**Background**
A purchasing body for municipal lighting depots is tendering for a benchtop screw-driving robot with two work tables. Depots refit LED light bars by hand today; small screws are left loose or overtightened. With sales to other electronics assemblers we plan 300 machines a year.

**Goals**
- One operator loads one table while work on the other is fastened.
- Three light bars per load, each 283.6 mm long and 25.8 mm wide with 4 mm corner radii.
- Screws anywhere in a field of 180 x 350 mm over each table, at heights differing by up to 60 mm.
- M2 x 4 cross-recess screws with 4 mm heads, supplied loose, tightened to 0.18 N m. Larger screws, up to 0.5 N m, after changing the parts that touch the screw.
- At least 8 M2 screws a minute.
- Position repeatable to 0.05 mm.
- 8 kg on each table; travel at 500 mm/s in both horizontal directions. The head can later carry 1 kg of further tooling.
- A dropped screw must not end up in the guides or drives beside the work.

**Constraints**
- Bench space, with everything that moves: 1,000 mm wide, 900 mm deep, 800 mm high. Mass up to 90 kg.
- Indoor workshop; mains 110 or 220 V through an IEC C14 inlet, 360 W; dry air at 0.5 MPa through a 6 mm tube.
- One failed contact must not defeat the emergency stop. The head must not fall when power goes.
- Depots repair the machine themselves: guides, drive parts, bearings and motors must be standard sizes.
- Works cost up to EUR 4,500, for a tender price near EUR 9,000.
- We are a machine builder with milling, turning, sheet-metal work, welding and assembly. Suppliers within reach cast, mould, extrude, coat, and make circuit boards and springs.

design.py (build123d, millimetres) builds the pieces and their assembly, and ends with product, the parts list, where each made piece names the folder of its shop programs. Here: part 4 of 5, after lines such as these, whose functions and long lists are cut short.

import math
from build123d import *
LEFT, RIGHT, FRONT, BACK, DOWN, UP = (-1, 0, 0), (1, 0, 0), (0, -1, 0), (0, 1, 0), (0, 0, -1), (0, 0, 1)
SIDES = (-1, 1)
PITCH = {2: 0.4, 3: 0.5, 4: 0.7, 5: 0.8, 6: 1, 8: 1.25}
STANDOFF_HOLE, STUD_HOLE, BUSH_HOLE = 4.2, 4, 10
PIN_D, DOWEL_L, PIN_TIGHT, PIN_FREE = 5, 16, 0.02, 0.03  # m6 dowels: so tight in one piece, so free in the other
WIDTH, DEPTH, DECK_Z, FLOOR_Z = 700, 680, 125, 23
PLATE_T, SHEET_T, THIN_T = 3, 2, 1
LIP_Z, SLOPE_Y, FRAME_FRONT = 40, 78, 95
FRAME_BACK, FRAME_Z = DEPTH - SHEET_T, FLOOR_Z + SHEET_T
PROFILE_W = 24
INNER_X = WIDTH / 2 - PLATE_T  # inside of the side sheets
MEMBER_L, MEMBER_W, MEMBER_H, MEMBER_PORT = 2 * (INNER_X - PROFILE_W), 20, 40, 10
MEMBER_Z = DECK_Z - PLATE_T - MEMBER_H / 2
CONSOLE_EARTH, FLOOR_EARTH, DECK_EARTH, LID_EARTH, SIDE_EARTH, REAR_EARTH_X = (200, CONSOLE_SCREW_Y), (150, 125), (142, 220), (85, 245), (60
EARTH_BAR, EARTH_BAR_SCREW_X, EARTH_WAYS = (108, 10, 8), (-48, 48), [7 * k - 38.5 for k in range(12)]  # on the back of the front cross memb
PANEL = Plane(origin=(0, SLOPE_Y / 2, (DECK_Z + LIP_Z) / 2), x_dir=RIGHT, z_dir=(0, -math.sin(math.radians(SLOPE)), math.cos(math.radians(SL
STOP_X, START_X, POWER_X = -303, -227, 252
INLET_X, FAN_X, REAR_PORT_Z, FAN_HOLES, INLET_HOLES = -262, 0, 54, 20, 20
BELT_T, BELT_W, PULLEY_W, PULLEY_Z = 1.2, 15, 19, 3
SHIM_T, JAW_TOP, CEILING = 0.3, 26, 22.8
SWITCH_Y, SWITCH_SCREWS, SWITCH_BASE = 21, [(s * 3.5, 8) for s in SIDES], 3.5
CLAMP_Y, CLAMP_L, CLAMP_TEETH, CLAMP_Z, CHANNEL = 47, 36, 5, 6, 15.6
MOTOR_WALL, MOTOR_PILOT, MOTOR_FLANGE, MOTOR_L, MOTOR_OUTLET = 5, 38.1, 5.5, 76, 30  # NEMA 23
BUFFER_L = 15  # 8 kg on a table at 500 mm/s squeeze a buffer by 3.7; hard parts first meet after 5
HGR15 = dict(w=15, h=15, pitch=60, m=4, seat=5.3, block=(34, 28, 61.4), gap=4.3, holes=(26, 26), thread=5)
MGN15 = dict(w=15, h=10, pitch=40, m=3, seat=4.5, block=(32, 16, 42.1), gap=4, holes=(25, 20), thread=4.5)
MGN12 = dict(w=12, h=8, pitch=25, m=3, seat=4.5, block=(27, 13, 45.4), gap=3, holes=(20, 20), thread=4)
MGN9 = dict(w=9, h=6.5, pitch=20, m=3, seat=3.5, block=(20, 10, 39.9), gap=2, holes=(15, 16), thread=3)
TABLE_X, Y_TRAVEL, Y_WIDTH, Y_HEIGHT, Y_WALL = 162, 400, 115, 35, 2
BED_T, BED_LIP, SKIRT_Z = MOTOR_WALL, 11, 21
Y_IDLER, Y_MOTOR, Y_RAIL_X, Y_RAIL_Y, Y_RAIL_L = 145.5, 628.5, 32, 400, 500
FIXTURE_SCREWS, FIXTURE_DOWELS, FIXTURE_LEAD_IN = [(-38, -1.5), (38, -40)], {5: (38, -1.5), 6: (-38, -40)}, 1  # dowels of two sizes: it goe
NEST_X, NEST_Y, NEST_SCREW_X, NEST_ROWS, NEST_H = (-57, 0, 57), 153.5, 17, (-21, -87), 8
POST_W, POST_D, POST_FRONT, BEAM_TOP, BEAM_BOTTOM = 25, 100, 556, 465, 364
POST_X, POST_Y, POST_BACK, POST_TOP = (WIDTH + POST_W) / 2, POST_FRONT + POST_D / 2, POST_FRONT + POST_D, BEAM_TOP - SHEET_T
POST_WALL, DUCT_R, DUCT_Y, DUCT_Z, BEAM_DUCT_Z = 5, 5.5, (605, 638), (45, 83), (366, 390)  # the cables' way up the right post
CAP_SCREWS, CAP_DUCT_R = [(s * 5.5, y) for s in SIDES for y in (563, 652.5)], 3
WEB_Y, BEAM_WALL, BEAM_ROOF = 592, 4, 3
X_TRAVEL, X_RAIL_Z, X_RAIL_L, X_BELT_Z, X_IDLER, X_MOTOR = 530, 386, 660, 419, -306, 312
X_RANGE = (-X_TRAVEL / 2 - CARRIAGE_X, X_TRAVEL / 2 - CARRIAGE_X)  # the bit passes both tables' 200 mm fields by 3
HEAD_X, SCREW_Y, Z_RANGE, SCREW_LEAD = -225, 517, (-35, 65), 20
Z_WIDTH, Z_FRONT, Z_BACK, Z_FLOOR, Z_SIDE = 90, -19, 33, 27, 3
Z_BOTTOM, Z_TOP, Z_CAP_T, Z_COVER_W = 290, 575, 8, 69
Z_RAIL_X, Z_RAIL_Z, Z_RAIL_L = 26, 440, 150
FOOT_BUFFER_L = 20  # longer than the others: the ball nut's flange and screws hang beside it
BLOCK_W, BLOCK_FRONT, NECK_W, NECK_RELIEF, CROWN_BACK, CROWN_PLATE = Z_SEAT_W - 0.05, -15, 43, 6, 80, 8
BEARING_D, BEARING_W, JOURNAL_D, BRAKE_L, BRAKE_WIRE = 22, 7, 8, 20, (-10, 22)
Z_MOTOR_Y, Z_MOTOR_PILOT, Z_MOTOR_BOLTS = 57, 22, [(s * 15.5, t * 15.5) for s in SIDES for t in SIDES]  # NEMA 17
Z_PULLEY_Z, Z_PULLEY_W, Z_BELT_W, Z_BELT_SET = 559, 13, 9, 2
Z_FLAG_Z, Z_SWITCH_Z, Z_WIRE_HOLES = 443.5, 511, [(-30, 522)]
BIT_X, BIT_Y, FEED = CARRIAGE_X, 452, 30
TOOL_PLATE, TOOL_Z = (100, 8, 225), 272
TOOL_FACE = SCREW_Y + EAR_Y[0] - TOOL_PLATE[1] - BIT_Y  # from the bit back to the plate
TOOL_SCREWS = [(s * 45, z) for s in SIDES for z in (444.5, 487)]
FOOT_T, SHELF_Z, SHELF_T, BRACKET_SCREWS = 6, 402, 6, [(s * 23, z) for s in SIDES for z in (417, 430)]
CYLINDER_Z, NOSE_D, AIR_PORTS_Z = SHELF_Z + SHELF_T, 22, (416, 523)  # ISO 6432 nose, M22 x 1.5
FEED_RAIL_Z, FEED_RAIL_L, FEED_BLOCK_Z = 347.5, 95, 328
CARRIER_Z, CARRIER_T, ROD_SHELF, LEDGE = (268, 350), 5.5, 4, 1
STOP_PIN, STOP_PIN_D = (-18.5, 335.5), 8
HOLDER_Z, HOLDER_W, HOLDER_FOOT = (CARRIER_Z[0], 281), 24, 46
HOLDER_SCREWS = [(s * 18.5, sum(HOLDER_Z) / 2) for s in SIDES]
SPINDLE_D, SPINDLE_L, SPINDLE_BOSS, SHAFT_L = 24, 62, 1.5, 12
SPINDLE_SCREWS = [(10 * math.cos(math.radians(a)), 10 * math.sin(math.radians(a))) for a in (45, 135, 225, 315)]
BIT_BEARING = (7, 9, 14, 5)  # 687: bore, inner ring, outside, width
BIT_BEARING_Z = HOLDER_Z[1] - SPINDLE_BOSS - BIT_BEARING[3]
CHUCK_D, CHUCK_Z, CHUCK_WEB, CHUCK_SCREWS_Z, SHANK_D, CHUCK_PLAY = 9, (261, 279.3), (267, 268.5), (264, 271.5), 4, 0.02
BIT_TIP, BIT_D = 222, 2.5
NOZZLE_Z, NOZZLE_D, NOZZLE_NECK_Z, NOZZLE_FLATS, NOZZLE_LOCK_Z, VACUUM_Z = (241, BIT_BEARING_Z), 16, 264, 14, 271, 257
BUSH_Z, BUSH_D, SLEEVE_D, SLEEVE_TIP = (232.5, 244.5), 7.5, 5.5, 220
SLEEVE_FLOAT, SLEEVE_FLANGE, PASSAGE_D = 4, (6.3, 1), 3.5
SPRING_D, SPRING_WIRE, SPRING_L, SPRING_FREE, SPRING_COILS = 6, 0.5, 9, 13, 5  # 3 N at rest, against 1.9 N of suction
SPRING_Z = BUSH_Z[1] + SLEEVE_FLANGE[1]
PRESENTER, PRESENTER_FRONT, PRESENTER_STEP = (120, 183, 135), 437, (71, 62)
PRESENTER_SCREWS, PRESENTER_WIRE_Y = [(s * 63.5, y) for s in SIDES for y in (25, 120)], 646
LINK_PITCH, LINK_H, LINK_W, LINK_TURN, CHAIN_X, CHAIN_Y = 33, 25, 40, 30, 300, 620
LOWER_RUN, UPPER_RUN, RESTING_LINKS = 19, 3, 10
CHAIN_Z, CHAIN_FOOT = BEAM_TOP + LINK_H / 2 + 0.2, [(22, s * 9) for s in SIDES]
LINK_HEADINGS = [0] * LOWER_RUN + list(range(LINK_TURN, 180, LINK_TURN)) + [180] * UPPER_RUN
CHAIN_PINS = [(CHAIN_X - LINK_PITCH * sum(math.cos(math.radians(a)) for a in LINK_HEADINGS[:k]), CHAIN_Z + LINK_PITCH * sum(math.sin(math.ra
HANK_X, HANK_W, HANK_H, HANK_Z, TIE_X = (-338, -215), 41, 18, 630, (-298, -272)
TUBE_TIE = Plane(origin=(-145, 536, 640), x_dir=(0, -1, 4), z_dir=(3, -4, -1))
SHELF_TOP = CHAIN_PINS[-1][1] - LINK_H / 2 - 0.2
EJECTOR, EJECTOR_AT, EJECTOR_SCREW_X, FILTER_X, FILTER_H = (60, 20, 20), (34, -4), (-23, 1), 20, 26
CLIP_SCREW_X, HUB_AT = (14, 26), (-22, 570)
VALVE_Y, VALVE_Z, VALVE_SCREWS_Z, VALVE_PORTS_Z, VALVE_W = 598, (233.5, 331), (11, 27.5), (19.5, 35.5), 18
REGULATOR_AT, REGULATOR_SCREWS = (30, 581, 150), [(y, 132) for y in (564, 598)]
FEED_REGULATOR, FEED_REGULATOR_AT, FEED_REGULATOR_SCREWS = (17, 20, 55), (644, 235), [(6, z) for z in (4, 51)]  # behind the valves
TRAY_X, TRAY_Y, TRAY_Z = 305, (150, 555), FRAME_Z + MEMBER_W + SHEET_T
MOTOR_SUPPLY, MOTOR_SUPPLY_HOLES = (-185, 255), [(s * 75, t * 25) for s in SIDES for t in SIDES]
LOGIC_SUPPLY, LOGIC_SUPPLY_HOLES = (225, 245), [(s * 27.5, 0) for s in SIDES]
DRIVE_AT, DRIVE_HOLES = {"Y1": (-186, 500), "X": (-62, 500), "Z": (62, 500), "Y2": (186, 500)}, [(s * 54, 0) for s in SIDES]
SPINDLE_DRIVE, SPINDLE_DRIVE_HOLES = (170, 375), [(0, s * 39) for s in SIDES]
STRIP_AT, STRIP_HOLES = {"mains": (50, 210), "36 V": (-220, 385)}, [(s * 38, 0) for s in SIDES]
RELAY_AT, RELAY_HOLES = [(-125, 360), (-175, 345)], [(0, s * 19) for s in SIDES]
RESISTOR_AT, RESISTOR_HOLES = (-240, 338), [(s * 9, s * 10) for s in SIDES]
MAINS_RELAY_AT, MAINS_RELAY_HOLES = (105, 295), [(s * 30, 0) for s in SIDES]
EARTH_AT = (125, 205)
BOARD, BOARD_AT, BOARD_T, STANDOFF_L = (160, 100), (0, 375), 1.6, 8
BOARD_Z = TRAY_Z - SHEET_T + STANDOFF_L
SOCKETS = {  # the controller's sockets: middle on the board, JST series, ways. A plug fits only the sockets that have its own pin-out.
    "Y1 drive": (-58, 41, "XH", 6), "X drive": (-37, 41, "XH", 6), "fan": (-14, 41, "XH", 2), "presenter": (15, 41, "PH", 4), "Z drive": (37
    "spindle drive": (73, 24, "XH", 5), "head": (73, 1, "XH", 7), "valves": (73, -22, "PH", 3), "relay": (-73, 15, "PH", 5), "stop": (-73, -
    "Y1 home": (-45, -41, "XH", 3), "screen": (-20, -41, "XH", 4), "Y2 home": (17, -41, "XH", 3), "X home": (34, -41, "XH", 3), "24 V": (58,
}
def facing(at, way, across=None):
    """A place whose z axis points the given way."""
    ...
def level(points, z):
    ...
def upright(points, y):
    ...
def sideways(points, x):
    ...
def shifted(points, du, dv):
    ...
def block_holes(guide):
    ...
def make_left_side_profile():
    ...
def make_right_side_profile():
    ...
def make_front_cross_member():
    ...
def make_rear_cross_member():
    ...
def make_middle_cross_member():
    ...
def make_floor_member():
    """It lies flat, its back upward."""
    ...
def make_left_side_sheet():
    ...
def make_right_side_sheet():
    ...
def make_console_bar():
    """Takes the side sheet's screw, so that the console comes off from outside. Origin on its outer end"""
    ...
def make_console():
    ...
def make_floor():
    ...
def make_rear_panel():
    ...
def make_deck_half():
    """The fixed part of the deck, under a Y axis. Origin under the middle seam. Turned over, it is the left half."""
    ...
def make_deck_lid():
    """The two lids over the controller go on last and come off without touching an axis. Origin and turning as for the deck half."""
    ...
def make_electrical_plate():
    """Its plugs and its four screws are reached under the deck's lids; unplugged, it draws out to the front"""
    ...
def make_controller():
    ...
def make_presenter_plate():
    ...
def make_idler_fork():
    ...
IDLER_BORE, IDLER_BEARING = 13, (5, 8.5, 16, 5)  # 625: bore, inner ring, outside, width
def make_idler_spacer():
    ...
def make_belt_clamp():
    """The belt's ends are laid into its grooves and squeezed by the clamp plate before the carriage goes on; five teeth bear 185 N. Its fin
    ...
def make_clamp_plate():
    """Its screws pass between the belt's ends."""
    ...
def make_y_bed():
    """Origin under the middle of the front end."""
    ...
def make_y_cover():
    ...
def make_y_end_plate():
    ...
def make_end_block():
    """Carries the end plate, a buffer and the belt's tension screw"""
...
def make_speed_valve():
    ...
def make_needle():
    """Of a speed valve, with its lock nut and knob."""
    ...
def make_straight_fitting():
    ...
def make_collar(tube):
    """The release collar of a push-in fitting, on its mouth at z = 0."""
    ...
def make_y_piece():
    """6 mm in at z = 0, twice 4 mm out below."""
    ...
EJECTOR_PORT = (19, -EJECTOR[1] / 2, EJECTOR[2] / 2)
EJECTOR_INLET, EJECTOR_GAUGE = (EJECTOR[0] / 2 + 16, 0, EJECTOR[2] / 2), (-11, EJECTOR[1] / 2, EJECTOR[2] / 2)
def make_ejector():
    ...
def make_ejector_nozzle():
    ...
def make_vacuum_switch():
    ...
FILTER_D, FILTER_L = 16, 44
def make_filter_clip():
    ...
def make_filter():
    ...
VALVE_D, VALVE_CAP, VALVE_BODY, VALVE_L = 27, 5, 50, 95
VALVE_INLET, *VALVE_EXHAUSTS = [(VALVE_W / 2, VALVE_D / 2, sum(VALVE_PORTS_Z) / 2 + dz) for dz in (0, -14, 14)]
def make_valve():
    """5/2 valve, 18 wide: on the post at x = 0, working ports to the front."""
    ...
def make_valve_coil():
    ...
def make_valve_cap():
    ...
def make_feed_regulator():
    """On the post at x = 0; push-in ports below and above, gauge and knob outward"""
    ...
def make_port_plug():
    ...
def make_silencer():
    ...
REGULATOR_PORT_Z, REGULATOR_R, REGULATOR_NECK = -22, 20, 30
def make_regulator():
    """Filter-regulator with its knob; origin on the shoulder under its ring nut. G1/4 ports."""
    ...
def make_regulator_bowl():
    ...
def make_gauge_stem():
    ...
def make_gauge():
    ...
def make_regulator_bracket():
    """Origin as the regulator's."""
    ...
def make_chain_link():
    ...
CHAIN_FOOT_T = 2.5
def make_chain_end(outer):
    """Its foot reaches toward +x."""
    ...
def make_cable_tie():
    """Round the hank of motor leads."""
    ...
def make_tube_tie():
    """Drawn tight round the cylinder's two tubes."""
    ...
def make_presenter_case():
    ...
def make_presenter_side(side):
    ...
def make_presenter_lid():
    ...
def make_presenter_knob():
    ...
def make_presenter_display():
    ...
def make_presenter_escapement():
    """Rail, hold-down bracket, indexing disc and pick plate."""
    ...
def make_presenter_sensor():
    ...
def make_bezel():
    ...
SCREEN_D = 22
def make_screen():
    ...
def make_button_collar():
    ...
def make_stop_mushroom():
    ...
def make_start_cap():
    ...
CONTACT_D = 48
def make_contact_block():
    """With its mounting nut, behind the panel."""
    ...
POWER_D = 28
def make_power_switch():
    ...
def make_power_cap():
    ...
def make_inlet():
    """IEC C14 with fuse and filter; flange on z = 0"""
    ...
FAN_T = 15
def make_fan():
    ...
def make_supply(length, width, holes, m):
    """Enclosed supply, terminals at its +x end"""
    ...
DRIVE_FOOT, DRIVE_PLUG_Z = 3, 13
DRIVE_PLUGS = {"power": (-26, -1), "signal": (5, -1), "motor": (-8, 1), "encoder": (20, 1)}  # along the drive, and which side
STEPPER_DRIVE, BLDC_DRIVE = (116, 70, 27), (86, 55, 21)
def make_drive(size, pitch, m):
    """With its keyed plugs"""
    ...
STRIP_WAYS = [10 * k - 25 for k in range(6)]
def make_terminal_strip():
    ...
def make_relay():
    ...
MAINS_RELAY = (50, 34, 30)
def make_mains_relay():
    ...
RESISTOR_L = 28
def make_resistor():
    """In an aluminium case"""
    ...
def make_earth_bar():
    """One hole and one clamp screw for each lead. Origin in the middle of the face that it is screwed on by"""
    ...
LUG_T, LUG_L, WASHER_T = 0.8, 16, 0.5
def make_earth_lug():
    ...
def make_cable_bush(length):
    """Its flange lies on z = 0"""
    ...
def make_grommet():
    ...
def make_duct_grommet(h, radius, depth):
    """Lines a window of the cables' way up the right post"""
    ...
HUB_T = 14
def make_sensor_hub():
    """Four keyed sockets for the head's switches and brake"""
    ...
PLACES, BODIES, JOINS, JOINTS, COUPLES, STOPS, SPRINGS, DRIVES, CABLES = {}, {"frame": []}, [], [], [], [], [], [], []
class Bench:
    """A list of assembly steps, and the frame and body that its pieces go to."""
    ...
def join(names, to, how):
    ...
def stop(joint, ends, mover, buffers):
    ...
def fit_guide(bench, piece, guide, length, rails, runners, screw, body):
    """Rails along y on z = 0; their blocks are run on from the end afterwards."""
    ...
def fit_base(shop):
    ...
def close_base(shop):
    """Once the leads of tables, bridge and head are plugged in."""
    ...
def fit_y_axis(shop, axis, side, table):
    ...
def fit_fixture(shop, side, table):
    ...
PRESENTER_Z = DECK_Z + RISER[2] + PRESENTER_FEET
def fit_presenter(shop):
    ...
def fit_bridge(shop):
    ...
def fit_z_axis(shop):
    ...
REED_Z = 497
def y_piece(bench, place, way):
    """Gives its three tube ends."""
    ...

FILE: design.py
def fit_head(shop, ports):
    axis = shop.at(Pos(BIT_X, BIT_Y), "head")
    head = axis.aside("head")
    head.put("Tool plate", Pos(HEAD_X - BIT_X, TOOL_FACE, TOOL_Z))
    fit_guide(head.at(facing((0, TOOL_FACE, 0), FRONT, RIGHT)), "Feed", MGN9, FEED_RAIL_L, [(0, FEED_RAIL_Z)], [(0, FEED_BLOCK_Z)], "Cap M3x8", "feed")
    pin = head.stand("Stop pin", upright([STOP_PIN], TOOL_FACE), FRONT, 10)[0]
    feed = head.at(body="feed")
    carrier = feed.put("Spindle carrier", Pos(0, 0, CARRIER_Z[0]), FRONT)
    feed.screws("Flat M3x8", upright(CARRIER_SCREWS, CARRIER_BACK - CARRIER_T), FRONT)
    tool = feed.aside("driver")
    chuck = tool.put("Bit holder", body="bit")
    inner, outer = tool.put_unit([("Bit bearing inner", "bit"), ("Bit bearing outer", None)], Pos(0, 0, BIT_BEARING_Z))
    join([inner], chuck, "press")
    spindle = tool.put_unit([("Spindle", None), ("Spindle shaft", "bit")], Pos(0, 0, HOLDER_Z[1]))
    tool.put("Bit", Pos(0, 0, BIT_TIP), DOWN, body="bit")
    tool.screws("Set M3x3", [(0, -CHUCK_D / 2, z) for z in CHUCK_SCREWS_Z], FRONT, "bit")
    tool.put("Nozzle holder", Pos(0, 0, HOLDER_Z[0]), DOWN, 70)
    tool.screws("Cap M2x16", level(SPINDLE_SCREWS, HOLDER_Z[0]), DOWN)
    nose = tool.aside("nozzle")
    nozzle = nose.put("Nozzle")
    spring = nose.put("Nozzle spring", Pos(0, 0, SPRING_Z), DOWN, 20)
    sleeve, bush = nose.put("Nozzle sleeve", way=DOWN, body="sleeve"), nose.put("Guide bush", way=DOWN)
    join([bush], nozzle, "press")
    nose.put("O ring", Pos(0, 0, NOZZLE_BORES[1][1] + RING_SEAT[1] / 2))
    tool.bring(nose, DOWN, 70)
    tool.screws("Set M4x5", [(NOZZLE_SHANK / 2 + 5, 0, NOZZLE_LOCK_Z)], RIGHT)
    feed.bring(tool, FRONT, 40)
    feed.screws("Cap M4x12", upright(HOLDER_SCREWS, HOLDER_BACK - FOOT_T), FRONT)
    ram = head.aside("cylinder")
    ram.put("Cylinder bracket", Pos(0, 0, SHELF_Z))
    cylinder = ram.put_unit([("Cylinder", None), ("Piston rod", "feed")], Pos(0, 0, CYLINDER_Z), UP, 110)
    ram.put("Nose nut", Pos(0, 0, SHELF_Z - 7), DOWN, 70)
    ram.put("Rod nut", Pos(0, 0, COUPLER_Z[1]), DOWN, body="feed")
    ram.put("Rod coupler", Pos(0, 0, COUPLER_Z[0]), DOWN, body="feed")
    reed = ram.put("Reed switch", Pos(0, 0, REED_Z), RIGHT)
    join([cylinder[0], reed], ram.put_in_place("Reed band", Pos(0, 0, REED_Z), "wound"), "clamp")
    head.bring(ram, FRONT, 50)
    head.screws("Cap M4x12", upright(BRACKET_SCREWS, TOOL_FACE - FOOT_T), FRONT)
    axis.bring(head, FRONT, 60)
    axis.screws("Cap M4x10", upright(shifted(TOOL_SCREWS, HEAD_X - BIT_X, 0), TOOL_FACE + 4.2), FRONT)
    for name, z, rise in zip(("rod end", "cap end"), AIR_PORTS_Z, (42, 25)):
        ports[name] = axis.fitting("Speed valve", (0, -12, z), FRONT, (math.cos(math.radians(rise)), 0, math.sin(math.radians(rise))), ("stem", "needle"))
    rider = axis.at(body="feed")
    ports["nozzle"] = [rider.fitting("Nozzle elbow", (s * NOZZLE_FLATS / 2, 0, VACUUM_Z), (s, 0, 0), (0, -math.cos(math.radians(35)), math.sin(math.radians(35)))) for s in SIDES]
    ports["vacuum Y"] = y_piece(rider, Pos(35, -28, 368) * Rot(0, 28, 0), FRONT)
    axis.joint("feed", "slide", "head", "feed", (0, CARRIER_BACK, FEED_BLOCK_Z), UP, range=[0, FEED])
    axis.joint("spindle", "hinge", "feed", "bit", (0, 0, BIT_BEARING_Z), UP)
    axis.joint("sleeve", "slide", "feed", "sleeve", (0, 0, sum(BUSH_Z) / 2), UP, range=[0, SLEEVE_FLOAT])
    SPRINGS.append({"copy": spring, "from": ["sleeve", axis.point((0, 0, SPRING_Z))], "to": ["feed", axis.point((0, 0, SPRING_Z + SPRING_L))]})
    # The feed's own regulator is set to 0.12 MPa: 38 N down and 32 N up on a 20 bore, and 63 N at its top of 0.2. Z holds 85.
    DRIVES.append({"joint": "feed", "by": cylinder, "rated": 32, "peak": 63, "speed": 200})
    # 30 and 100 mN m through 25:1, at 80%, up to 10 000 rpm. The drive counts the turns, and runs the last two at 60 rpm to the set torque (M2: 0.18 N m),
    # where the rotor's momentum adds 3%. A screw that reaches the torque too few turns in stands proud, and is backed out.
    DRIVES.append({"joint": "spindle", "by": spindle, "rated": 0.6, "peak": 2, "speed": 2400})
    stop("feed", [0], carrier, [pin])
    stop("feed", [FEED], cylinder[1], cylinder)
    stop("sleeve", (0, SLEEVE_FLOAT), sleeve, (bush, nozzle))


def link_place(k):
    return Pos(CHAIN_PINS[k][0], CHAIN_Y, CHAIN_PINS[k][1]) * Rot(0, 180 + LINK_HEADINGS[k], 0)


MOVING_LINKS = range(RESTING_LINKS, len(LINK_HEADINGS))


def link_bend(k, rolled=0):
    """The angle at link k's own pivot once the loop has rolled on by so many pitches."""
    return LINK_TURN * sum(min(max(k + rolled - first + 1, 0), 1) * sign for first, sign in ((LOWER_RUN, 1), (LOWER_RUN + 180 // LINK_TURN, -1)))


def fit_chain(shop):
    shop.put("Chain anchor", Pos(CHAIN_X, CHAIN_Y, CHAIN_Z))
    shop.screws("Button M4x8", level(shifted(CHAIN_FOOT, CHAIN_X, CHAIN_Y), BEAM_TOP + CHAIN_FOOT_T), UP)
    body = "frame"
    for k in range(len(LINK_HEADINGS)):
        if k in MOVING_LINKS:
            shop.joint(f"link {k + 1}", "hinge", body, body := f"link {k + 1}", link_place(k).position, BACK, limp=True, range=[-link_bend(k) - 3 * (k > RESTING_LINKS), 42 - link_bend(k)])
        shop.put_in_place("Chain link", link_place(k), "opened", body)  # its cheeks spring open and snap over the last link's pins
    x, z = CHAIN_PINS[-1]
    shop.put_in_place("Chain towing end", Pos(x, CHAIN_Y, z), "opened", "carriage")
    shop.screws("Button M4x8", level(shifted(CHAIN_FOOT, x, CHAIN_Y), SHELF_TOP + CHAIN_FOOT_T), UP, "carriage")
    for tie_x in TIE_X:
        shop.put_in_place("Cable tie", Pos(tie_x, CHAIN_Y, HANK_Z), "tied", "carriage")
    shop.put_in_place("Tube tie", Location(TUBE_TIE), "tied", "carriage")
    return {"between": [body, "carriage"], "at": [x, CHAIN_Y, z], "axis": BACK}


def fit_pneumatics(shop, ports):
    top = shop.at(Pos(HEAD_X + EJECTOR_AT[0], SCREW_Y + EJECTOR_AT[1], Z_TOP + Z_CAP_T), "carriage")
    top.put_unit([("Ejector", None), ("Ejector nozzle", None)])
    top.screws("Cap M3x20", [(x, 0, EJECTOR[2] - 5) for x in EJECTOR_SCREW_X], UP)
    clip = top.put("Filter clip", Pos(FILTER_X, 0, EJECTOR[2]))
    top.screws("Button M3x6", [(x, 0, EJECTOR[2] + 3) for x in CLIP_SCREW_X], UP)
    vessel = top.at(facing((FILTER_X, 0, EJECTOR[2] + FILTER_H), RIGHT))
    join([top.put("Vacuum filter", facing((FILTER_X, 0, EJECTOR[2] + FILTER_H), RIGHT))], clip, "snap")
    ports["filter"] = [vessel.at(facing((0, 0, s * FILTER_L / 2), (0, 0, s))).end() for s in SIDES]
    top.stand("Vacuum switch", [EJECTOR_GAUGE], BACK)
    ports["vacuum switch"] = ("carriage", top.point(Vector(EJECTOR_GAUGE) + (0, 20, 0)), BACK)
    ports["ejector vacuum"] = top.fitting("Elbow", EJECTOR_PORT, FRONT, LEFT)
    ports["ejector air"] = top.fitting("Elbow", EJECTOR_INLET, RIGHT, (0, math.cos(math.radians(45)), math.sin(math.radians(45))))
    ports["valve out"], ports["valve in"] = [], []
    for z in VALVE_Z:
        valve = shop.at(Pos(WIDTH / 2 + POST_W, VALVE_Y, z))
        valve.put_unit([("Valve", None), ("Valve coil", None), ("Valve cap", None)], way=RIGHT)
        valve.screws("Cap M3x25", [(VALVE_W, 0, dz) for dz in VALVE_SCREWS_Z], RIGHT)
        for dz in VALVE_PORTS_Z:
            if (z, dz) == (VALVE_Z[0], VALVE_PORTS_Z[0]):
                valve.stand("Port plug", [(VALVE_W / 2, -VALVE_D / 2, dz)], FRONT)
            else:
                ports["valve out"].append(valve.fitting("Straight fitting", (VALVE_W / 2, -VALVE_D / 2, dz), FRONT))
        valve.stand("Silencer", VALVE_EXHAUSTS, BACK)
        ports["valve in"].append(valve.fitting("Small elbow", VALVE_INLET, BACK, DOWN))
    reducer = shop.at(Pos(WIDTH / 2 + POST_W, *FEED_REGULATOR_AT))
    reducer.put("Feed regulator", way=RIGHT)
    reducer.screws("Cap M3x25", sideways(FEED_REGULATOR_SCREWS, FEED_REGULATOR[0]), RIGHT)
    ports["feed regulator"] = [("frame", reducer.point((FEED_REGULATOR[0] / 2, 0, z)), way) for z, way in ((0, DOWN), (FEED_REGULATOR[2], UP))]
    x, y, z = REGULATOR_AT
    air = shop.at(Pos(WIDTH / 2 + POST_W + x, y, z))
    air.put("Regulator bracket", way=RIGHT)
    air.screws("Button M4x10", sideways(shifted(REGULATOR_SCREWS, -y, -z), SHEET_T - x), RIGHT)
    air.put_unit([("Regulator", None), ("Regulator bowl", None), ("Gauge stem", None), ("Gauge", None)], way=DOWN, travel=48)
    air.put("Regulator nut", Pos(0, 0, SHEET_T), UP, 45)
    air.fitting("Large elbow", (0, -REGULATOR_R, REGULATOR_PORT_Z), FRONT, (math.cos(math.radians(20)), 0, math.sin(math.radians(20))), ["stem"])  # the shop's air comes in here
    ports["regulator"] = air.fitting("Large elbow", (0, REGULATOR_R, REGULATOR_PORT_Z), BACK, UP, ["stem"])
    ports["supply Y"] = y_piece(air, Pos(0, REGULATOR_R + ELBOW_H, 6) * Rot(180, 0, 90), BACK)


# ---------------------------------------------------------------- cables and tubes

def run(d, points, body="frame", radius=0):
    """Straight lengths between these corners, bent at a little over three diameters."""
    points, radius, way = [Vector(p) for p in points], radius or 3.15 * d, []
    legs = [(b - a).normalized() for a, b in zip(points, points[1:])]
    for corner, a, b in zip(points[1:], legs, legs[1:]):
        reach = radius * math.tan(math.radians(a.get_angle(b)) / 2)
        way += [(body, corner - a * reach, a), (body, corner + b * reach, b)]
    return [(body, points[0], legs[0]), *way, (body, points[-1], legs[-1])]


def swing(start, points, end):
    """A free curve out of one end, through (body, point) pairs, into the other."""
    spots = [Vector(start[1]), *(Vector(p) for _, p in points), Vector(end[1])]
    ways = [((b - a).normalized() + (c - b).normalized()).normalized() for a, b, c in zip(spots, spots[1:], spots[2:])]
    return [start, *((body, p, w) for (body, p), w in zip(points, ways)), (end[0], end[1], -Vector(end[2]))]


def cable(d, finish, *lengths):
    through = []
    for body, p, way in (spot for length in lengths for spot in length):
        if not through or (Vector(p) - Vector(through[-1][1])).length > 0.5:
            through.append([body, [round(v, 2) for v in p], [round(v, 3) for v in way]])
    CABLES.append({"d": d, "finish": finish, "through": through})


def pair(points, apart, body="frame"):
    """Two single wires side by side."""
    for s, finish in zip(SIDES, (RED, BLACK)):
        cable(1.6, finish, run(1.6, [Vector(p) + Vector(apart) * s for p in points], body))


def through_chain(y, lift):
    """Along the drag chain, so far off its middle line toward the inside of the loop."""
    spots = [link_place(k) * Pos(LINK_PITCH / 2, y - CHAIN_Y, -lift) for k in MOVING_LINKS]
    way = [(f"link {k + 1}", spot.position, (spot * Pos(1, 0, 0)).position - spot.position) for k, spot in zip(MOVING_LINKS, spots)]
    return [("frame", (CHAIN_PINS[RESTING_LINKS][0] + LINK_PITCH / 2, y, CHAIN_Z + lift), LEFT), *way, ("carriage", (CHAIN_PINS[-1][0] + 25, y, CHAIN_PINS[-1][1] - lift), RIGHT)]


BLACK, GREY, RED, GREEN, TUBE = "black rubber", "grey plastic", "red plastic", "green plastic", "#dcdce6 plastic"
TOP_LAYER, TERMINAL_Z, SUPPLY_Z, PLUG_Z = 78, TRAY_Z + 12, TRAY_Z + 21, TRAY_Z + DRIVE_PLUG_Z
INNER_ROW, OUTER_ROW, LANES, LAYER = (POST_X - 3.5, 66), (POST_X + 3.5, 58), (610.5, 616, 620.8, 625.6), 4.5


def socket(name, top=TOP_LAYER):
    x, y = SOCKETS[name][0] + BOARD_AT[0], SOCKETS[name][1] + BOARD_AT[1]
    return [(x, y, BOARD_Z + BOARD_T), (x, y, top)]


def plug(axis, name, out):
    """A stepper drive's plug, and a point so far in front of it."""
    (x, y), (dx, side) = DRIVE_AT[axis], DRIVE_PLUGS[name]
    return [(x + dx, y + side * (STEPPER_DRIVE[1] / 2 + 10 + k), PLUG_Z) for k in (0, out)]


def spindle_plug(name, out):
    (x, y), (dy, side) = SPINDLE_DRIVE, DRIVE_PLUGS[name]
    return [(x + side * (BLDC_DRIVE[1] / 2 + 10 + k), y - dy, PLUG_Z) for k in (0, out)]


def terminal(strip, way, side, out):
    x, y = STRIP_AT[strip]
    return [(x + STRIP_WAYS[way], y + side * (7 + k), TERMINAL_Z) for k in (0, out)]


def earth_lead(way, out, *points):
    """From a way of its own on the earth bar."""
    start = [(EARTH_WAYS[way], FRAME_FRONT + MEMBER_W + EARTH_BAR[1] + k, MEMBER_Z) for k in (0, out)]
    cable(2.5, GREEN, run(2.5, [*start, *points]))


def behind_panel(x, depth, out):
    return [tuple(PANEL.from_local_coords((x, 0, -depth - k))) for k in (0, out)]


def wire_base():
    motor_x, logic_x = MOTOR_SUPPLY[0] + 103, LOGIC_SUPPLY[0] - 45
    (relay_x, relay_y), (bypass_x, bypass_y) = RELAY_AT
    # Mains. The cores of a sheathed lead part at the terminal strip; each lead is drawn to one way of it
    cable(6, BLACK, run(6, [(INLET_X, DEPTH - 45, REAR_PORT_Z), (INLET_X, 600, 54), (-303, 560, 54), (-303, 140, 54), (45, 140, 54), *terminal("mains", 2, -1, 1)[:1]]))
    cable(5, BLACK, run(5, [*terminal("mains", 3, -1, 65), (POWER_X, 138, 52), *behind_panel(POWER_X, POWER_D, 16)[::-1]]))
    cable(5, BLACK, run(5, [*terminal("mains", 0, 1, 19), (-40, MOTOR_SUPPLY[1] - 19, SUPPLY_Z), (motor_x, MOTOR_SUPPLY[1] - 19, SUPPLY_Z)]))
    cable(5, BLACK, run(5, [*terminal("mains", 5, 1, 19), (140, LOGIC_SUPPLY[1] - 9.5, SUPPLY_Z), (logic_x, LOGIC_SUPPLY[1] - 9.5, SUPPLY_Z)]))
    cable(6, BLACK, run(6, [*terminal("mains", 3, 1, 22), (95, 258, 56), (95, MAINS_RELAY_AT[1] - MAINS_RELAY[1] / 2, 56)]))
    # Earth
    deck_z, floor_z, plate_z, rear_x = DECK_Z - PLATE_T - 2, FRAME_Z + 2, TRAY_Z + 2, REAR_EARTH_X - LUG_L
    for s, side_way, deck_way, lid_way in ((-1, 0, 2, 3), (1, 11, 6, 5)):
        lug = (s * (INNER_X - 2), SIDE_EARTH[0])
        earth_lead(side_way, 9, (s * 290, 134, MEMBER_Z), (s * 312, 128, 76), (s * 312, 100, 76), (*lug, 76), (*lug, SIDE_EARTH[1] + LUG_L))
        earth_lead(deck_way, 21, (EARTH_WAYS[deck_way] + s * 22, 170, 116), (s * 110, DECK_EARTH[1], deck_z), (s * (DECK_EARTH[0] - LUG_L), DECK_EARTH[1], deck_z))
        earth_lead(lid_way, 27, (EARTH_WAYS[lid_way] + s * 14, 190, 114), (s * LID_EARTH[0], 218, deck_z), (s * LID_EARTH[0], LID_EARTH[1] - LUG_L, deck_z))
    earth_lead(1, 15, (-260, 140, MEMBER_Z), (-303, 150, 62), (-303, 560, 62), (INLET_X - 9, 605, 62), (INLET_X - 9, DEPTH - 45, 62))
    earth_lead(4, 55, (-30, MOTOR_SUPPLY[1] - 28.5, SUPPLY_Z), (motor_x, MOTOR_SUPPLY[1] - 28.5, SUPPLY_Z))
    earth_lead(7, 25, (40, 172, 111), (130, LOGIC_SUPPLY[1] - 28.5, SUPPLY_Z), (logic_x, LOGIC_SUPPLY[1] - 28.5, SUPPLY_Z))
    earth_lead(8, 27, (90, 156, 90), (97, EARTH_AT[1], 72), (97, EARTH_AT[1], plate_z), (EARTH_AT[0] - LUG_L, EARTH_AT[1], plate_z))
    earth_lead(9, 21, (100, 146, 90), (100, FLOOR_EARTH[1], 72), (100, FLOOR_EARTH[1], floor_z), (FLOOR_EARTH[0] - LUG_L, FLOOR_EARTH[1], floor_z))
    earth_lead(10, 15, (170, 140, MEMBER_Z), *((CONSOLE_EARTH[0], y, z) for y, z in ((125, 68), (60, floor_z + SHEET_T), (CONSOLE_EARTH[1] + LUG_L, floor_z + SHEET_T))))
    cable(2.5, GREEN, run(2.5, level([(INLET_X + 9, DEPTH - 45), (INLET_X + 9, 622), (rear_x - 20, 622), (rear_x - 20, FRAME_BACK - 2), (rear_x, FRAME_BACK - 2)], REAR_PORT_Z)))
    # 36 V through both stop relays to the five drives, the charging resistor across the second, and 24 V to the controller
    cable(5, RED, run(5, [(motor_x, MOTOR_SUPPLY[1] + 19, SUPPLY_Z), (-50, MOTOR_SUPPLY[1] + 19, SUPPLY_Z), (-50, 316, 66), (-90, 316, 66), (-90, relay_y - 6, 62), (relay_x + 18, relay_y - 6, 62)]))
    for d, finish, z in ((5, RED, 62), (4, GREY, 69)):
        cable(d, finish, run(d, [(relay_x - 18, relay_y - 6, z), (bypass_x + 18, relay_y - 6, z)]))
    cable(5, RED, run(5, [(bypass_x - 18, relay_y - 6, 62), *terminal("36 V", 3, -1, 24)[::-1]]))
    pair([(bypass_x - 18, RESISTOR_AT[1], 56), (RESISTOR_AT[0] + RESISTOR_L / 2, RESISTOR_AT[1], 56)], (0, 2, 0))
    for way, (axis, lane) in enumerate((("Y1", 0), ("X", 441), ("Z", 436.5), ("Y2", 432))):
        start, end = terminal("36 V", way, 1, 12 if way == 0 else lane - 392), plug(axis, "power", 12 if way == 0 else 455 - lane)[::-1]
        cable(4, RED, run(4, start + ([(start[1][0] + 30, lane, 52), (end[0][0] - 35, lane, 52)] if way else []) + end))
    cable(4, RED, run(4, [*terminal("36 V", 4, 1, 35.5), (-170, 427.5, 50), (108, 427.5, 50), *spindle_plug("power", 24.5)[::-1]]))
    cable(4, RED, run(4, [(logic_x, LOGIC_SUPPLY[1] + 19, SUPPLY_Z), (socket("24 V")[0][0], LOGIC_SUPPLY[1] + 19, SUPPLY_Z), *socket("24 V")[::-1]]))
    # Controller to drives, relay, buttons, screen, fan, presenter and the tables' home switches
    for axis in DRIVE_AT:
        cable(4, GREY, run(4, socket(f"{axis} drive", 82) + plug(axis, "signal", 22)[::-1]))
    cable(4, GREY, run(4, socket("spindle drive", 82) + spindle_plug("signal", 18)[::-1]))
    cable(4, GREY, run(4, socket("relay") + [(relay_x + 30, relay_y + 8, 66), (relay_x + 18, relay_y + 8, 66)]))
    button = lambda name, x, lane, aisle: behind_panel(x, CONTACT_D, 12) + [(x, lane, 54), (aisle, lane, 54), (aisle, 285, 54), (aisle, 322, TOP_LAYER)] + socket(name)[::-1]
    cable(4, GREY, run(4, button("stop", STOP_X, 129, -68)))
    pair(button("start", START_X, 122, -62), (0.9, -1.2, 0))
    cable(4, GREY, run(4, behind_panel(0, SCREEN_D, 14) + [(socket("screen")[0][0], 270, TOP_LAYER)] + socket("screen")[::-1]))
    pair(socket("fan") + [(-14, 600, TOP_LAYER), (FAN_X - 23, 640, REAR_PORT_Z + 12), (FAN_X - 23, FRAME_BACK - FAN_T, REAR_PORT_Z + 12)], (1.2, 0, 0))
    cable(4, BLACK, run(4, socket("presenter") + [(15, 570, TOP_LAYER), (0, PRESENTER_WIRE_Y, TOP_LAYER), (0, PRESENTER_WIRE_Y, 165), (0, PRESENTER_FRONT + PRESENTER[1], 165)]))
    for axis, s in (("Y1", -1), ("Y2", 1)):
        x, y, aisle = s * TABLE_X, Y_IDLER + SWITCH_Y, socket(f"{axis} home")[0][0]
        cable(3, GREY, run(3, [(x, y, DECK_Z + BED_T), (x, y, 100), (aisle, y, 100), (aisle, 262, TOP_LAYER)] + socket(f"{axis} home")[::-1]))
        for name, d, dx in (("motor", 6, -8), ("encoder", 4.5, 8)):
            cable(d, BLACK, run(d, plug(axis, name, 12) + [(x + dx, Y_MOTOR - 41, DECK_Z - MOTOR_OUTLET), (x + dx, Y_MOTOR - 28.2, DECK_Z - MOTOR_OUTLET)]))

def wire_bridge(ports):
    def to_post(axis, name, y, low, row):
        """From a drive, under the right table's motor, to the foot of the post."""
        start = plug(axis, name, 11)
        return start + [(start[0][0], 583, low), (start[0][0], y, low), (215, y, low), (290, y, row[1]), (row[0], y, row[1])]

    def aisle(start, x, y, row):
        return start + [(x, start[-1][1], start[-1][2]), (x, 540, start[-1][2]), (x, y, row[1]), (row[0], y, row[1])]

    # X motor and home switch, inside the beam
    for name, d, y, z in (("motor", 6, LANES[0], X_BELT_Z + 8), ("encoder", 4.5, LANES[1], X_BELT_Z - 6)):
        outlet = WEB_Y + MOTOR_WALL + MOTOR_OUTLET
        cable(d, BLACK, run(d, to_post("X", name, y, 43, INNER_ROW) + [(INNER_ROW[0], y, 382), (z - 165, y, 382), (z - 165, outlet, z), (X_MOTOR - 28.2, outlet, z)]))
    switch_x = X_IDLER + SWITCH_Y
    cable(3, GREY, run(3, aisle(socket("X home"), 296, LANES[2], INNER_ROW) + [(INNER_ROW[0], LANES[2], 374), (200, LANES[2], 374), (150, LANES[2], X_BELT_Z), (switch_x, LANES[2], X_BELT_Z), (switch_x, WEB_Y, X_BELT_Z)]))
    # Valve coils
    for z, dy, x in zip(VALVE_Z, (1.8, -1.8), (284, 289)):
        y, coil = VALVE_WIRE[0] + dy, (WIDTH / 2 + POST_W + VALVE_W / 2, z + VALVE_L - 15)
        cable(3, BLACK, run(3, aisle(socket("valves"), x, y, (POST_X - 1.5, 62)) + [(POST_X - 1.5, y, VALVE_WIRE[1]), (coil[0] + 12, y, VALVE_WIRE[1]), (coil[0] + 12, y, coil[1]), (coil[0], VALVE_Y + VALVE_D / 2 - 0.5, coil[1])]))

    def to_head(d, start, y):
        return run(d, start + [(OUTER_ROW[0], y, CHAIN_Z - LAYER), (CHAIN_X, y, CHAIN_Z - LAYER)]) + through_chain(y, -LAYER)

    # Z motor: the spare length of its leads lies in a hank on the chain's end
    for name, d, y, k in (("motor", 5, LANES[0], 0), ("encoder", 4.5, LANES[1], 1)):
        lead = to_head(d, to_post("Z", name, y, 34, OUTER_ROW), y)
        z, motor_y = lead[-1][1][2], SCREW_Y + Z_MOTOR_Y
        half, top, drop_x = HANK_W / 2 - 5.5 * k, HANK_Z + HANK_H / 2, -170 - 6 * k
        ends = (HANK_X[0] + 5.5 * k, HANK_X[1] - 5.5 * k)
        hank = [(ends[n % 2], CHAIN_Y + s * half * (-1) ** n, top - HANK_H * (n + (s > 0)) / 5) for n in range(5) for s in SIDES]
        tail = [(drop_x, *hank[-1][1:]), (drop_x, y + 10, 560), (drop_x, motor_y, 500 + 10 * k), (HEAD_X + 21, motor_y, 500 + 10 * k)]
        cable(d, BLACK, lead, run(d, [lead[-1][1], (-182, y, z), (-182, CHAIN_Y - half, top), *hank, *tail], "carriage"))
    # The hub, and from it the Z home switch, the brake, the vacuum switch and the cylinder's reed switch
    hub_x, hub_y, hub_z = HEAD_X + HUB_AT[0], SCREW_Y + CROWN_BACK + SHEET_T + HUB_T / 2, HUB_AT[1]
    jacks = [("carriage", (hub_x + 10 * k - 15, hub_y, hub_z - 13), DOWN) for k in range(4)]
    lead = to_head(4.5, aisle(socket("head"), 276, LANES[3], OUTER_ROW), LANES[3])
    cable(4.5, BLACK, lead, run(4.5, [lead[-1][1], (-178, LANES[3], lead[-1][1][2]), (-178, hub_y + 3, hub_z), (hub_x + 20, hub_y + 3, hub_z)], "carriage"))
    (hole_x, hole_z), lane_y = shifted(Z_WIRE_HOLES, HEAD_X, 0)[0], SCREW_Y + BRAKE_WIRE[1]
    for jack, start, z in ((jacks[0], [(HEAD_X, lane_y + 2.5, Z_SWITCH_Z + 5)], hole_z + 2), (jacks[1], [(HEAD_X + BRAKE_WIRE[0], y, BRAKE_Z + 6) for y in (SCREW_Y + 12.5, lane_y)], hole_z - 1.5)):
        cable(2.5, GREY, run(2.5, start + [(*start[-1][:2], z), (hole_x, lane_y, z), (hole_x, 565, z), (jack[1][0], hub_y, z), jack[1]], "carriage"))
    on = lambda body, *points: [(body, p) for p in points]
    cable(2.5, BLACK, swing(ports["vacuum switch"], on("carriage", (-190, 565, 588), (-184, 592, 560), (-198, 606, 530), (-228, 606, 530)), jacks[2]))
    loop = on("head", (-196, 460, 473), (-165, 470, 485)) + on("carriage", (-144, 490, 543), (-132, 525, 590))
    cable(2.5, GREY, swing(("head", (BIT_X + 16, BIT_Y, REED_Z - 11), DOWN), loop + on("carriage", (-150, 580, 585), (-178, 610, 538), (-215, 608, 536)), jacks[3]))
    # Spindle: windings and Hall sensors in one cable
    lead = to_head(3.5, aisle(spindle_plug("motor", 1)[:1], 266, LANES[2], OUTER_ROW), LANES[2])
    drop = on("carriage", (-165, 605, 612), (-138, 560, 612), (-130, 525, 587), (-142, 492, 541)) + on("head", (-164, 472, 481), (-200, 464, 455), (-218, 462, 415), (-216, 460, 375)) + on("feed", (-212, 455, 346))
    cable(3.5, GREY, lead, swing(lead[-1], drop, ("feed", (BIT_X + SPINDLE_D / 2, BIT_Y, HOLDER_Z[1] + SPINDLE_L - 10), RIGHT)))

    # Air: regulator to the ejector's valve, and through the feed's regulator to the cylinder's; three tubes through the chain
    cable(6, TUBE, swing(ports["regulator"], [], ports["supply Y"][0]))
    cable(4, TUBE, swing(ports["supply Y"][2], [], ports["valve in"][0]))
    cable(4, TUBE, swing(ports["supply Y"][1], [], ports["feed regulator"][0]))
    cable(4, TUBE, swing(ports["feed regulator"][1], [], ports["valve in"][1]))
    tied = [[TUBE_TIE.from_local_coords((s * 3, 0, t * 6)) for t in SIDES] for s in SIDES]
    ends = (
        (628, [(391, 550, 300), (398, 548, 370), (389, 554, 425), (378, 560, 467), (347, 616, 482)], ports["ejector air"], on("carriage", (-178, 615, 606), (-172, 585, 628), (-152, 552, 622))),
        (620, [(391, 548, 380), (384, 547, 425), (373, 552, 468), (342, 608, 482)], ports["rod end"], on("carriage", (-176, 605, 614), (-166, 570, 634), *tied[0], (-114, 503, 616), (-92, 480, 570)) + on("head", (-102, 460, 524), (-135, 445, 480))),
        (612, [(382, 546, 396), (378, 543, 430), (367, 546, 468), (337, 600, 482)], ports["cap end"], on("carriage", (-183, 598, 618), (-172, 568, 642), *tied[1], (-123, 500, 631), (-118, 475, 602)) + on("head", (-148, 450, 565))),
    )
    for (body, start, _), (y, arch, end, points) in zip(ports["valve out"], ends):
        rise = run(6, [start, (start[0], arch[0][1], start[2]), arch[0]])
        lead = rise + swing(rise[-1], on(body, *arch[1:]), (body, (CHAIN_X, y, CHAIN_Z + LAYER), RIGHT)) + through_chain(y, LAYER)
        cable(6, TUBE, lead, swing(lead[-1], points, end))
    # Vacuum: ejector, filter, Y piece, nozzle
    cable(6, TUBE, swing(ports["ejector vacuum"], on("carriage", (-250, 493, 598), (-279, 503, 616), (-250, 513, 631)), ports["filter"][0]))
    cable(6, TUBE, swing(ports["filter"][1], on("carriage", (-110, 505, 615), (-83, 490, 583), (-76, 470, 542)) + on("head", (-92, 450, 501)) + on("feed", (-144, 435, 437)), ports["vacuum Y"][0]))
    for leg, elbow, point in zip(ports["vacuum Y"][1:], ports["nozzle"], ((-247, 420, 303), (-230, 419, 299))):
        cable(4, TUBE, swing(leg, on("feed", point), elbow))


# ---------------------------------------------------------------- the show

def work_cycle():
    """Pick a screw, drive it into the left fixture, pick another, and drive it into the right one."""
    steps, now = [], {"X": 0, "spindle": 0}

    def cross(x, **others):
        """The chain's loop rolls on by one link for each two pitches of travel."""
        start, marks = now["X"], [2 * LINK_PITCH * k for k in range(1, 9)]
        marks = sorted([m for m in marks if min(start, x) < m < max(start, x)], reverse=x < start) + [x]
        for mark in marks:
            rolled = {f"link {k + 1}": link_bend(k, mark / (2 * LINK_PITCH)) - link_bend(k) for k in MOVING_LINKS[1:-2]}
            along = {name: now.get(name, 0) + (value - now.get(name, 0)) * (mark - now["X"]) / (x - now["X"]) for name, value in others.items()}
            steps.append({"move": {"X": mark, **rolled, **along}, "seconds": round(abs(mark - now["X"]) / 500, 3), "steady": True})
            now.update(along, X=mark)

    def move(seconds, **joints):
        steps.append({"move": joints, "seconds": seconds})
        now.update(joints)

    pick_z, work_z, clear_z = PRESENTER_Z + PRESENTER_STEP[1] + 5 - SLEEVE_TIP, Z_RANGE[0] + 2, 45
    move(0.3, Z=clear_z)
    for table, x, y in (("Y1", -TABLE_X + NEST_X[1] + NEST_SCREW_X, 236), ("Y2", TABLE_X + NEST_X[2] + NEST_SCREW_X, 302)):
        cross(-BIT_X, **{table: y})
        move(0.25, Z=pick_z, spindle=now["spindle"] - 90)
        move(0.25, Z=clear_z, feed=FEED)
        cross(x - BIT_X)
        move(0.25, Z=work_z)
        move(0.7, feed=0, spindle=now["spindle"] - 1080)
        move(0.25, Z=clear_z)
    cross(0, Y1=0, Y2=0)
    return steps


def copies(piece, shape):
    return [place * shape for place in PLACES[piece]]


def made(folder, material, finish):
    return {"folder": folder, "material": material, "finish": finish}


def bought(name, material, finish, grams=None, threads=()):
    return {"bought": name, "material": material, "finish": finish, **({"grams": grams} if grams else {}), **({"threads": list(threads)} if threads else {})}


def threads(points, way, d, length, male=False, pitch=None):
    return [{"male": male, "d": d, "pitch": pitch or PITCH[d], "from": list(p), "to": list(Vector(p) + Vector(way) * length)} for p in points]


def stud(d, length, pitch=None):
    return threads([(0, 0, 0)], DOWN, d, length, True, pitch)


def block_threads(guide):
    return threads(level(block_holes(guide), guide["block"][1]), DOWN, guide["m"], guide["thread"])


if __name__ == "__main__":
    shop, ports = Bench([]), {}
    TABLES = [("Y1", -1, "left table"), ("Y2", 1, "right table")]
    fit_base(shop)
    for table in TABLES:
        fit_y_axis(shop, *table)
    fit_bridge(shop)
    fit_z_axis(shop)
    fit_head(shop, ports)
    towing_pin = fit_chain(shop)
    fit_pneumatics(shop, ports)
    close_base(shop)
    fit_presenter(shop)
    for axis, side, table in TABLES:
        fit_fixture(shop, side, table)
    wire_base()
    wire_bridge(ports)

    assembly = Compound(children=[
        *copies("Left side profile", make_left_side_profile()),  # Left side profile
        *copies("Right side profile", make_right_side_profile()),  # Right side profile
        *copies("Front cross member", make_front_cross_member()),  # Front cross member
        *copies("Rear cross member", make_rear_cross_member()),  # Rear cross member
        *copies("Middle cross member", make_middle_cross_member()),  # Middle cross member
        *copies("Floor member", make_floor_member()),  # Floor member
        *copies("Y bed", make_y_bed()),  # Y bed
        *copies("Y cover", make_y_cover()),  # Y cover
        *copies("Left post", make_left_post()),  # Left post
        *copies("Right post", make_right_post()),  # Right post
        *copies("Beam", make_beam()),  # Beam
        *copies("Beam cover", make_beam_cover()),  # Beam cover
        *copies("Z housing", make_z_housing()),  # Z housing
        *copies("Belt clamp", make_belt_clamp()),  # Belt clamp
        *copies("Console bar", make_console_bar()),  # Console bar
        *copies("Left side sheet", make_left_side_sheet()),  # Left side sheet
        *copies("Right side sheet", make_right_side_sheet()),  # Right side sheet
        *copies("Console", make_console()),  # Console
        *copies("Rear panel", make_rear_panel()),  # Rear panel
        *copies("Deck half", make_deck_half()),  # Deck half
        *copies("Deck lid", make_deck_lid()),  # Deck lid
        *copies("Floor", make_floor()),  # Floor
        *copies("Electrical plate", make_electrical_plate()),  # Electrical plate
        *copies("Y end plate", make_y_end_plate()),  # Y end plate
        *copies("Left post cap", make_left_post_cap()),  # Left post cap
        *copies("Right post cap", make_right_post_cap()),  # Right post cap
        *copies("Z cover", make_z_cover()),  # Z cover
        *copies("Clamp plate", make_clamp_plate()),  # Clamp plate
        *copies("Z flag", make_z_flag()),  # Z flag
        *copies("Belt guard", make_belt_guard()),  # Belt guard
        *copies("Chain bracket", make_chain_bracket()),  # Chain bracket
        *copies("Bearing retainer", make_bearing_retainer()),  # Bearing retainer
        *copies("Presenter plate", make_presenter_plate()),  # Presenter plate
        *copies("Idler fork", make_idler_fork()),  # Idler fork
        *copies("End block", make_end_block()),  # End block
        *copies("Saddle", make_saddle()),  # Saddle
        *copies("Table", make_table()),  # Table
        *copies("X carriage", make_x_carriage()),  # X carriage
        *copies("Z cap", make_z_cap()),  # Z cap
        *copies("Z foot block", make_z_foot_block()),  # Z foot block
        *copies("Z head block", make_z_head_block()),  # Z head block
        *copies("Z slider", make_z_slider()),  # Z slider
        *copies("Tool plate", make_tool_plate()),  # Tool plate
        *copies("Cylinder bracket", make_cylinder_bracket()),  # Cylinder bracket
        *copies("Spindle carrier", make_spindle_carrier()),  # Spindle carrier
        *copies("Nozzle holder", make_nozzle_holder()),  # Nozzle holder
        *copies("Fixture", make_fixture()),  # Fixture
        *copies("Locating block", make_locating_block()),  # Locating block
        *copies("Idler spacer", make_idler_spacer()),  # Idler spacer
        *copies("Nozzle", make_nozzle()),  # Nozzle
        *copies("Bit holder", make_bit_holder()),  # Bit holder
        *copies("Guide bush", make_guide_bush()),  # Guide bush
        *copies("Nozzle sleeve", make_nozzle_sleeve()),  # Nozzle sleeve
        *copies("Nozzle spring", make_nozzle_spring()),  # Nozzle spring
        *copies("Controller", make_controller()),  # Controller
        *copies("Clinch nut M3", make_clinch_nut(3)),  # Clinch nut M3
        *copies("Clinch nut M4", make_clinch_nut(4)),  # Clinch nut M4
        *copies("Earth stud", make_earth_stud()),  # Earth stud
        *copies("Standoff", make_ring(3, STANDOFF_HOLE, STANDOFF_L)),  # Standoff
        *copies("Nut M3", make_nut(3, 5.5, 2.4)),  # Nut M3
        *copies("Nut M4", make_nut(4, 7, 3.2)),  # Nut M4
        *copies("Lock nut", make_nut(JOURNAL_D, 14, LOCK_NUT_H)),  # Lock nut
        *copies("Rod nut", make_nut(8, 13, 4)),  # Rod nut
        *copies("Idler pin", make_dowel(PIN_D, JAW_TOP)),  # Idler pin
        *copies("Dowel", make_dowel(PIN_D, DOWEL_L)),  # Dowel
        *copies("Short dowel", make_dowel(PIN_D, 12)),  # Short dowel
        *copies("Long dowel", make_dowel(PIN_D, 40)),  # Long dowel
        *copies("Large dowel", make_dowel(max(FIXTURE_DOWELS), DOWEL_L)),  # Large dowel
        *copies("Idler bearing inner", make_ring(*IDLER_BEARING[:2], IDLER_BEARING[3])),  # Idler bearing inner
        *copies("Idler bearing outer", make_outer_ring(*IDLER_BEARING[1:])),  # Idler bearing outer
        *copies("Foot bearing inner", make_ring(JOURNAL_D, 12.5, BEARING_W)),  # Foot bearing inner
        *copies("Foot bearing outer", make_outer_ring(12.5, BEARING_D, BEARING_W)),  # Foot bearing outer
        *copies("Bit bearing inner", make_ring(*BIT_BEARING[:2], BIT_BEARING[3])),  # Bit bearing inner
        *copies("Bit bearing outer", make_outer_ring(*BIT_BEARING[1:])),  # Bit bearing outer
        *copies("O ring", make_o_ring()),  # O ring
        *copies("Thrust bearing inner", make_ring(JOURNAL_D, 12.5, BEARING_W)),  # Thrust bearing inner
        *copies("Thrust bearing outer", make_outer_ring(12.5, BEARING_D, BEARING_W)),  # Thrust bearing outer
        *copies("Shim", make_ring(5.1, 8, SHIM_T)),  # Shim
        *copies("Foot", make_studded(30, FLOOR_Z, 8, 14)),  # Foot
        *copies("Buffer", make_studded(10, BUFFER_L, 4, 8)),  # Buffer
        *copies("Long buffer", make_studded(10, FOOT_BUFFER_L, 4, 8)),  # Long buffer
        *copies("Buffer spacer", make_buffer_spacer()),  # Buffer spacer
        *copies("Stop pin", make_stop_pin()),  # Stop pin
        *copies("X rail", make_rail(HGR15, X_RAIL_L)),  # X rail
        *copies("X block", make_guide_block(HGR15)),  # X block
        *copies("Y rail", make_rail(MGN15, Y_RAIL_L)),  # Y rail
        *copies("Y block", make_guide_block(MGN15)),  # Y block
        *copies("Z rail", make_rail(MGN12, Z_RAIL_L)),  # Z rail
        *copies("Z block", make_guide_block(MGN12)),  # Z block
        *copies("Feed rail", make_rail(MGN9, FEED_RAIL_L)),  # Feed rail
        *copies("Feed block", make_guide_block(MGN9)),  # Feed block
        *copies("Motor", make_motor()),  # Motor
        *copies("Motor rotor", make_rotor(8, 24, 38, 36)),  # Motor rotor
        *copies("Z motor", make_z_motor()),  # Z motor
        *copies("Z motor rotor", make_rotor(5, 24, 26, 38)),  # Z motor rotor
        *copies("Pulley", make_pulley(8, PULLEY_W)),  # Pulley
        *copies("Idler", make_idler()),  # Idler
        *copies("Z motor pulley", make_pulley(5, Z_PULLEY_W)),  # Z motor pulley
        *copies("Z screw pulley", make_pulley(6, Z_PULLEY_W)),  # Z screw pulley
        *copies("Y belt", make_belt(Y_MOTOR - Y_IDLER, BELT_W, CLAMP_Y)),  # Y belt
        *copies("X belt", make_belt(X_MOTOR - X_IDLER, BELT_W, CLAMP_Y - X_RANGE[0])),  # X belt
        *copies("Z belt", make_belt(Z_MOTOR_Y, Z_BELT_W)),  # Z belt
        *copies("Home switch", make_home_switch()),  # Home switch
        *copies("Ball screw", make_ball_screw()),  # Ball screw
        *copies("Ball nut", make_ball_nut()),  # Ball nut
        *copies("Brake", make_brake()),  # Brake
        *copies("Brake disc", make_brake_disc()),  # Brake disc
        *copies("Spindle", make_spindle()),  # Spindle
        *copies("Spindle shaft", make_spindle_shaft()),  # Spindle shaft
        *copies("Bit", make_bit()),  # Bit
        *copies("Cylinder", make_cylinder()),  # Cylinder
        *copies("Piston rod", make_piston_rod()),  # Piston rod
        *copies("Rod coupler", make_rod_coupler()),  # Rod coupler
        *copies("Nose nut", make_nut(NOSE_D, 29, 7)),  # Nose nut
        *copies("Reed switch", make_reed_switch()),  # Reed switch
        *copies("Reed band", make_reed_band()),  # Reed band
        *copies("Cable tie", make_cable_tie()),  # Cable tie
        *copies("Tube tie", make_tube_tie()),  # Tube tie
        *copies("Speed valve", make_speed_valve()),  # Speed valve
        *copies("Speed valve stem", make_elbow_stem(G_EIGHTH)),  # Speed valve stem
        *copies("Speed valve needle", make_needle()),  # Speed valve needle
        *copies("Speed valve collar", make_collar(6)),  # Speed valve collar
        *copies("Elbow", make_elbow(5, 6)),  # Elbow
        *copies("Elbow collar", make_collar(6)),  # Elbow collar
        *copies("Small elbow", make_elbow(5, 4)),  # Small elbow
        *copies("Small elbow collar", make_collar(4)),  # Small elbow collar
        *copies("Nozzle elbow", make_elbow(3, 4)),  # Nozzle elbow
        *copies("Nozzle elbow collar", make_collar(4)),  # Nozzle elbow collar
        *copies("Large elbow", make_elbow(G_QUARTER, 6, False)),  # Large elbow
        *copies("Large elbow stem", make_elbow_stem(G_QUARTER)),  # Large elbow stem
        *copies("Large elbow collar", make_collar(6)),  # Large elbow collar
        *copies("Straight fitting", make_straight_fitting()),  # Straight fitting
        *copies("Straight fitting collar", make_collar(6)),  # Straight fitting collar
        *copies("Y piece", make_y_piece()),  # Y piece
        *copies("Y piece collar", make_collar(6)),  # Y piece collar
        *copies("Y piece small collar", make_collar(4)),  # Y piece small collar
        *copies("Ejector", make_ejector()),  # Ejector
        *copies("Ejector nozzle", make_ejector_nozzle()),  # Ejector nozzle
        *copies("Vacuum switch", make_vacuum_switch()),  # Vacuum switch
        *copies("Filter clip", make_filter_clip()),  # Filter clip
        *copies("Vacuum filter", make_filter()),  # Vacuum filter
        *copies("Valve", make_valve()),  # Valve
        *copies("Valve coil", make_valve_coil()),  # Valve coil
        *copies("Valve cap", make_valve_cap()),  # Valve cap
        *copies("Feed regulator", make_feed_regulator()),  # Feed regulator
        *copies("Silencer", make_silencer()),  # Silencer
        *copies("Port plug", make_port_plug()),  # Port plug
        *copies("Regulator", make_regulator()),  # Regulator
        *copies("Regulator bowl", make_regulator_bowl()),  # Regulator bowl
        *copies("Gauge", make_gauge()),  # Gauge
        *copies("Gauge stem", make_gauge_stem()),  # Gauge stem
        *copies("Regulator nut", make_ring(REGULATOR_NECK, 37, 6)),  # Regulator nut
        *copies("Regulator bracket", make_regulator_bracket()),  # Regulator bracket
        *copies("Chain link", make_chain_link()),  # Chain link
        *copies("Chain anchor", make_chain_end(False)),  # Chain anchor
        *copies("Chain towing end", make_chain_end(True)),  # Chain towing end
        *copies("Presenter case", make_presenter_case()),  # Presenter case
        *copies("Presenter left side", make_presenter_side(-1)),  # Presenter left side
        *copies("Presenter right side", make_presenter_side(1)),  # Presenter right side
        *copies("Presenter lid", make_presenter_lid()),  # Presenter lid
        *copies("Presenter knob", make_presenter_knob()),  # Presenter knob
        *copies("Presenter display", make_presenter_display()),  # Presenter display
        *copies("Presenter escapement", make_presenter_escapement()),  # Presenter escapement
        *copies("Presenter sensor", make_presenter_sensor()),  # Presenter sensor
        *copies("Screen bezel", make_bezel()),  # Screen bezel
        *copies("Screen", make_screen()),  # Screen
        *copies("Stop collar", make_button_collar()),  # Stop collar
        *copies("Stop mushroom", make_stop_mushroom()),  # Stop mushroom
        *copies("Stop contacts", make_contact_block()),  # Stop contacts
        *copies("Start collar", make_button_collar()),  # Start collar
        *copies("Start cap", make_start_cap()),  # Start cap
        *copies("Start contacts", make_contact_block()),  # Start contacts
        *copies("Power switch", make_power_switch()),  # Power switch
        *copies("Power cap", make_power_cap()),  # Power cap
        *copies("Power switch nut", make_nut(16, 19, 3)),  # Power switch nut
        *copies("Mains inlet", make_inlet()),  # Mains inlet
        *copies("Fan", make_fan()),  # Fan
        *copies("Motor supply", make_supply(215, 115, MOTOR_SUPPLY_HOLES, 4)),  # Motor supply
        *copies("Logic supply", make_supply(99, 97, LOGIC_SUPPLY_HOLES, 3)),  # Logic supply
        *copies("Stepper drive", make_drive(STEPPER_DRIVE, DRIVE_HOLES[1][0], 4)),  # Stepper drive
        *copies("Spindle drive", make_drive(BLDC_DRIVE, SPINDLE_DRIVE_HOLES[1][1], 3)),  # Spindle drive
        *copies("Terminal strip", make_terminal_strip()),  # Terminal strip
        *copies("Stop relay", make_relay()),  # Stop relay
        *copies("Charging resistor", make_resistor()),  # Charging resistor
        *copies("Mains relay", make_mains_relay()),  # Mains relay
        *copies("Earth bar", make_earth_bar()),  # Earth bar
        *copies("Toothed washer", make_ring(4.3, 8, WASHER_T)),  # Toothed washer
        *copies("Cable bush", make_cable_bush(PLATE_T)),  # Cable bush
        *copies("Long cable bush", make_cable_bush(Z_BACK - Z_FLOOR)),  # Long cable bush
        *copies("Grommet", make_grommet()),  # Grommet
        *copies("Duct grommet", make_duct_grommet(DUCT_Z[1] - DUCT_Z[0], DUCT_R, PROFILE_W + PLATE_T)),  # Duct grommet
        *copies("Cap grommet", make_duct_grommet(POST_W - 2 * POST_WALL, CAP_DUCT_R, SHEET_T)),  # Cap grommet
        *copies("Earth lug", make_earth_lug()),  # Earth lug
        *copies("Sensor hub", make_sensor_hub()),  # Sensor hub
        *copies("Button screw M3x6", make_screw("Button", 3, 6)),  # Button screw M3x6
        *copies("Button screw M3x8", make_screw("Button", 3, 8)),  # Button screw M3x8
        *copies("Button screw M3x10", make_screw("Button", 3, 10)),  # Button screw M3x10
        *copies("Button screw M3x16", make_screw("Button", 3, 16)),  # Button screw M3x16
        *copies("Button screw M4x6", make_screw("Button", 4, 6)),  # Button screw M4x6
        *copies("Button screw M4x8", make_screw("Button", 4, 8)),  # Button screw M4x8
        *copies("Button screw M4x10", make_screw("Button", 4, 10)),  # Button screw M4x10
        *copies("Cap screw M2x16", make_screw("Cap", 2, 16)),  # Cap screw M2x16
        *copies("Cap screw M3x8", make_screw("Cap", 3, 8)),  # Cap screw M3x8
        *copies("Cap screw M3x10", make_screw("Cap", 3, 10)),  # Cap screw M3x10
        *copies("Cap screw M3x12", make_screw("Cap", 3, 12)),  # Cap screw M3x12
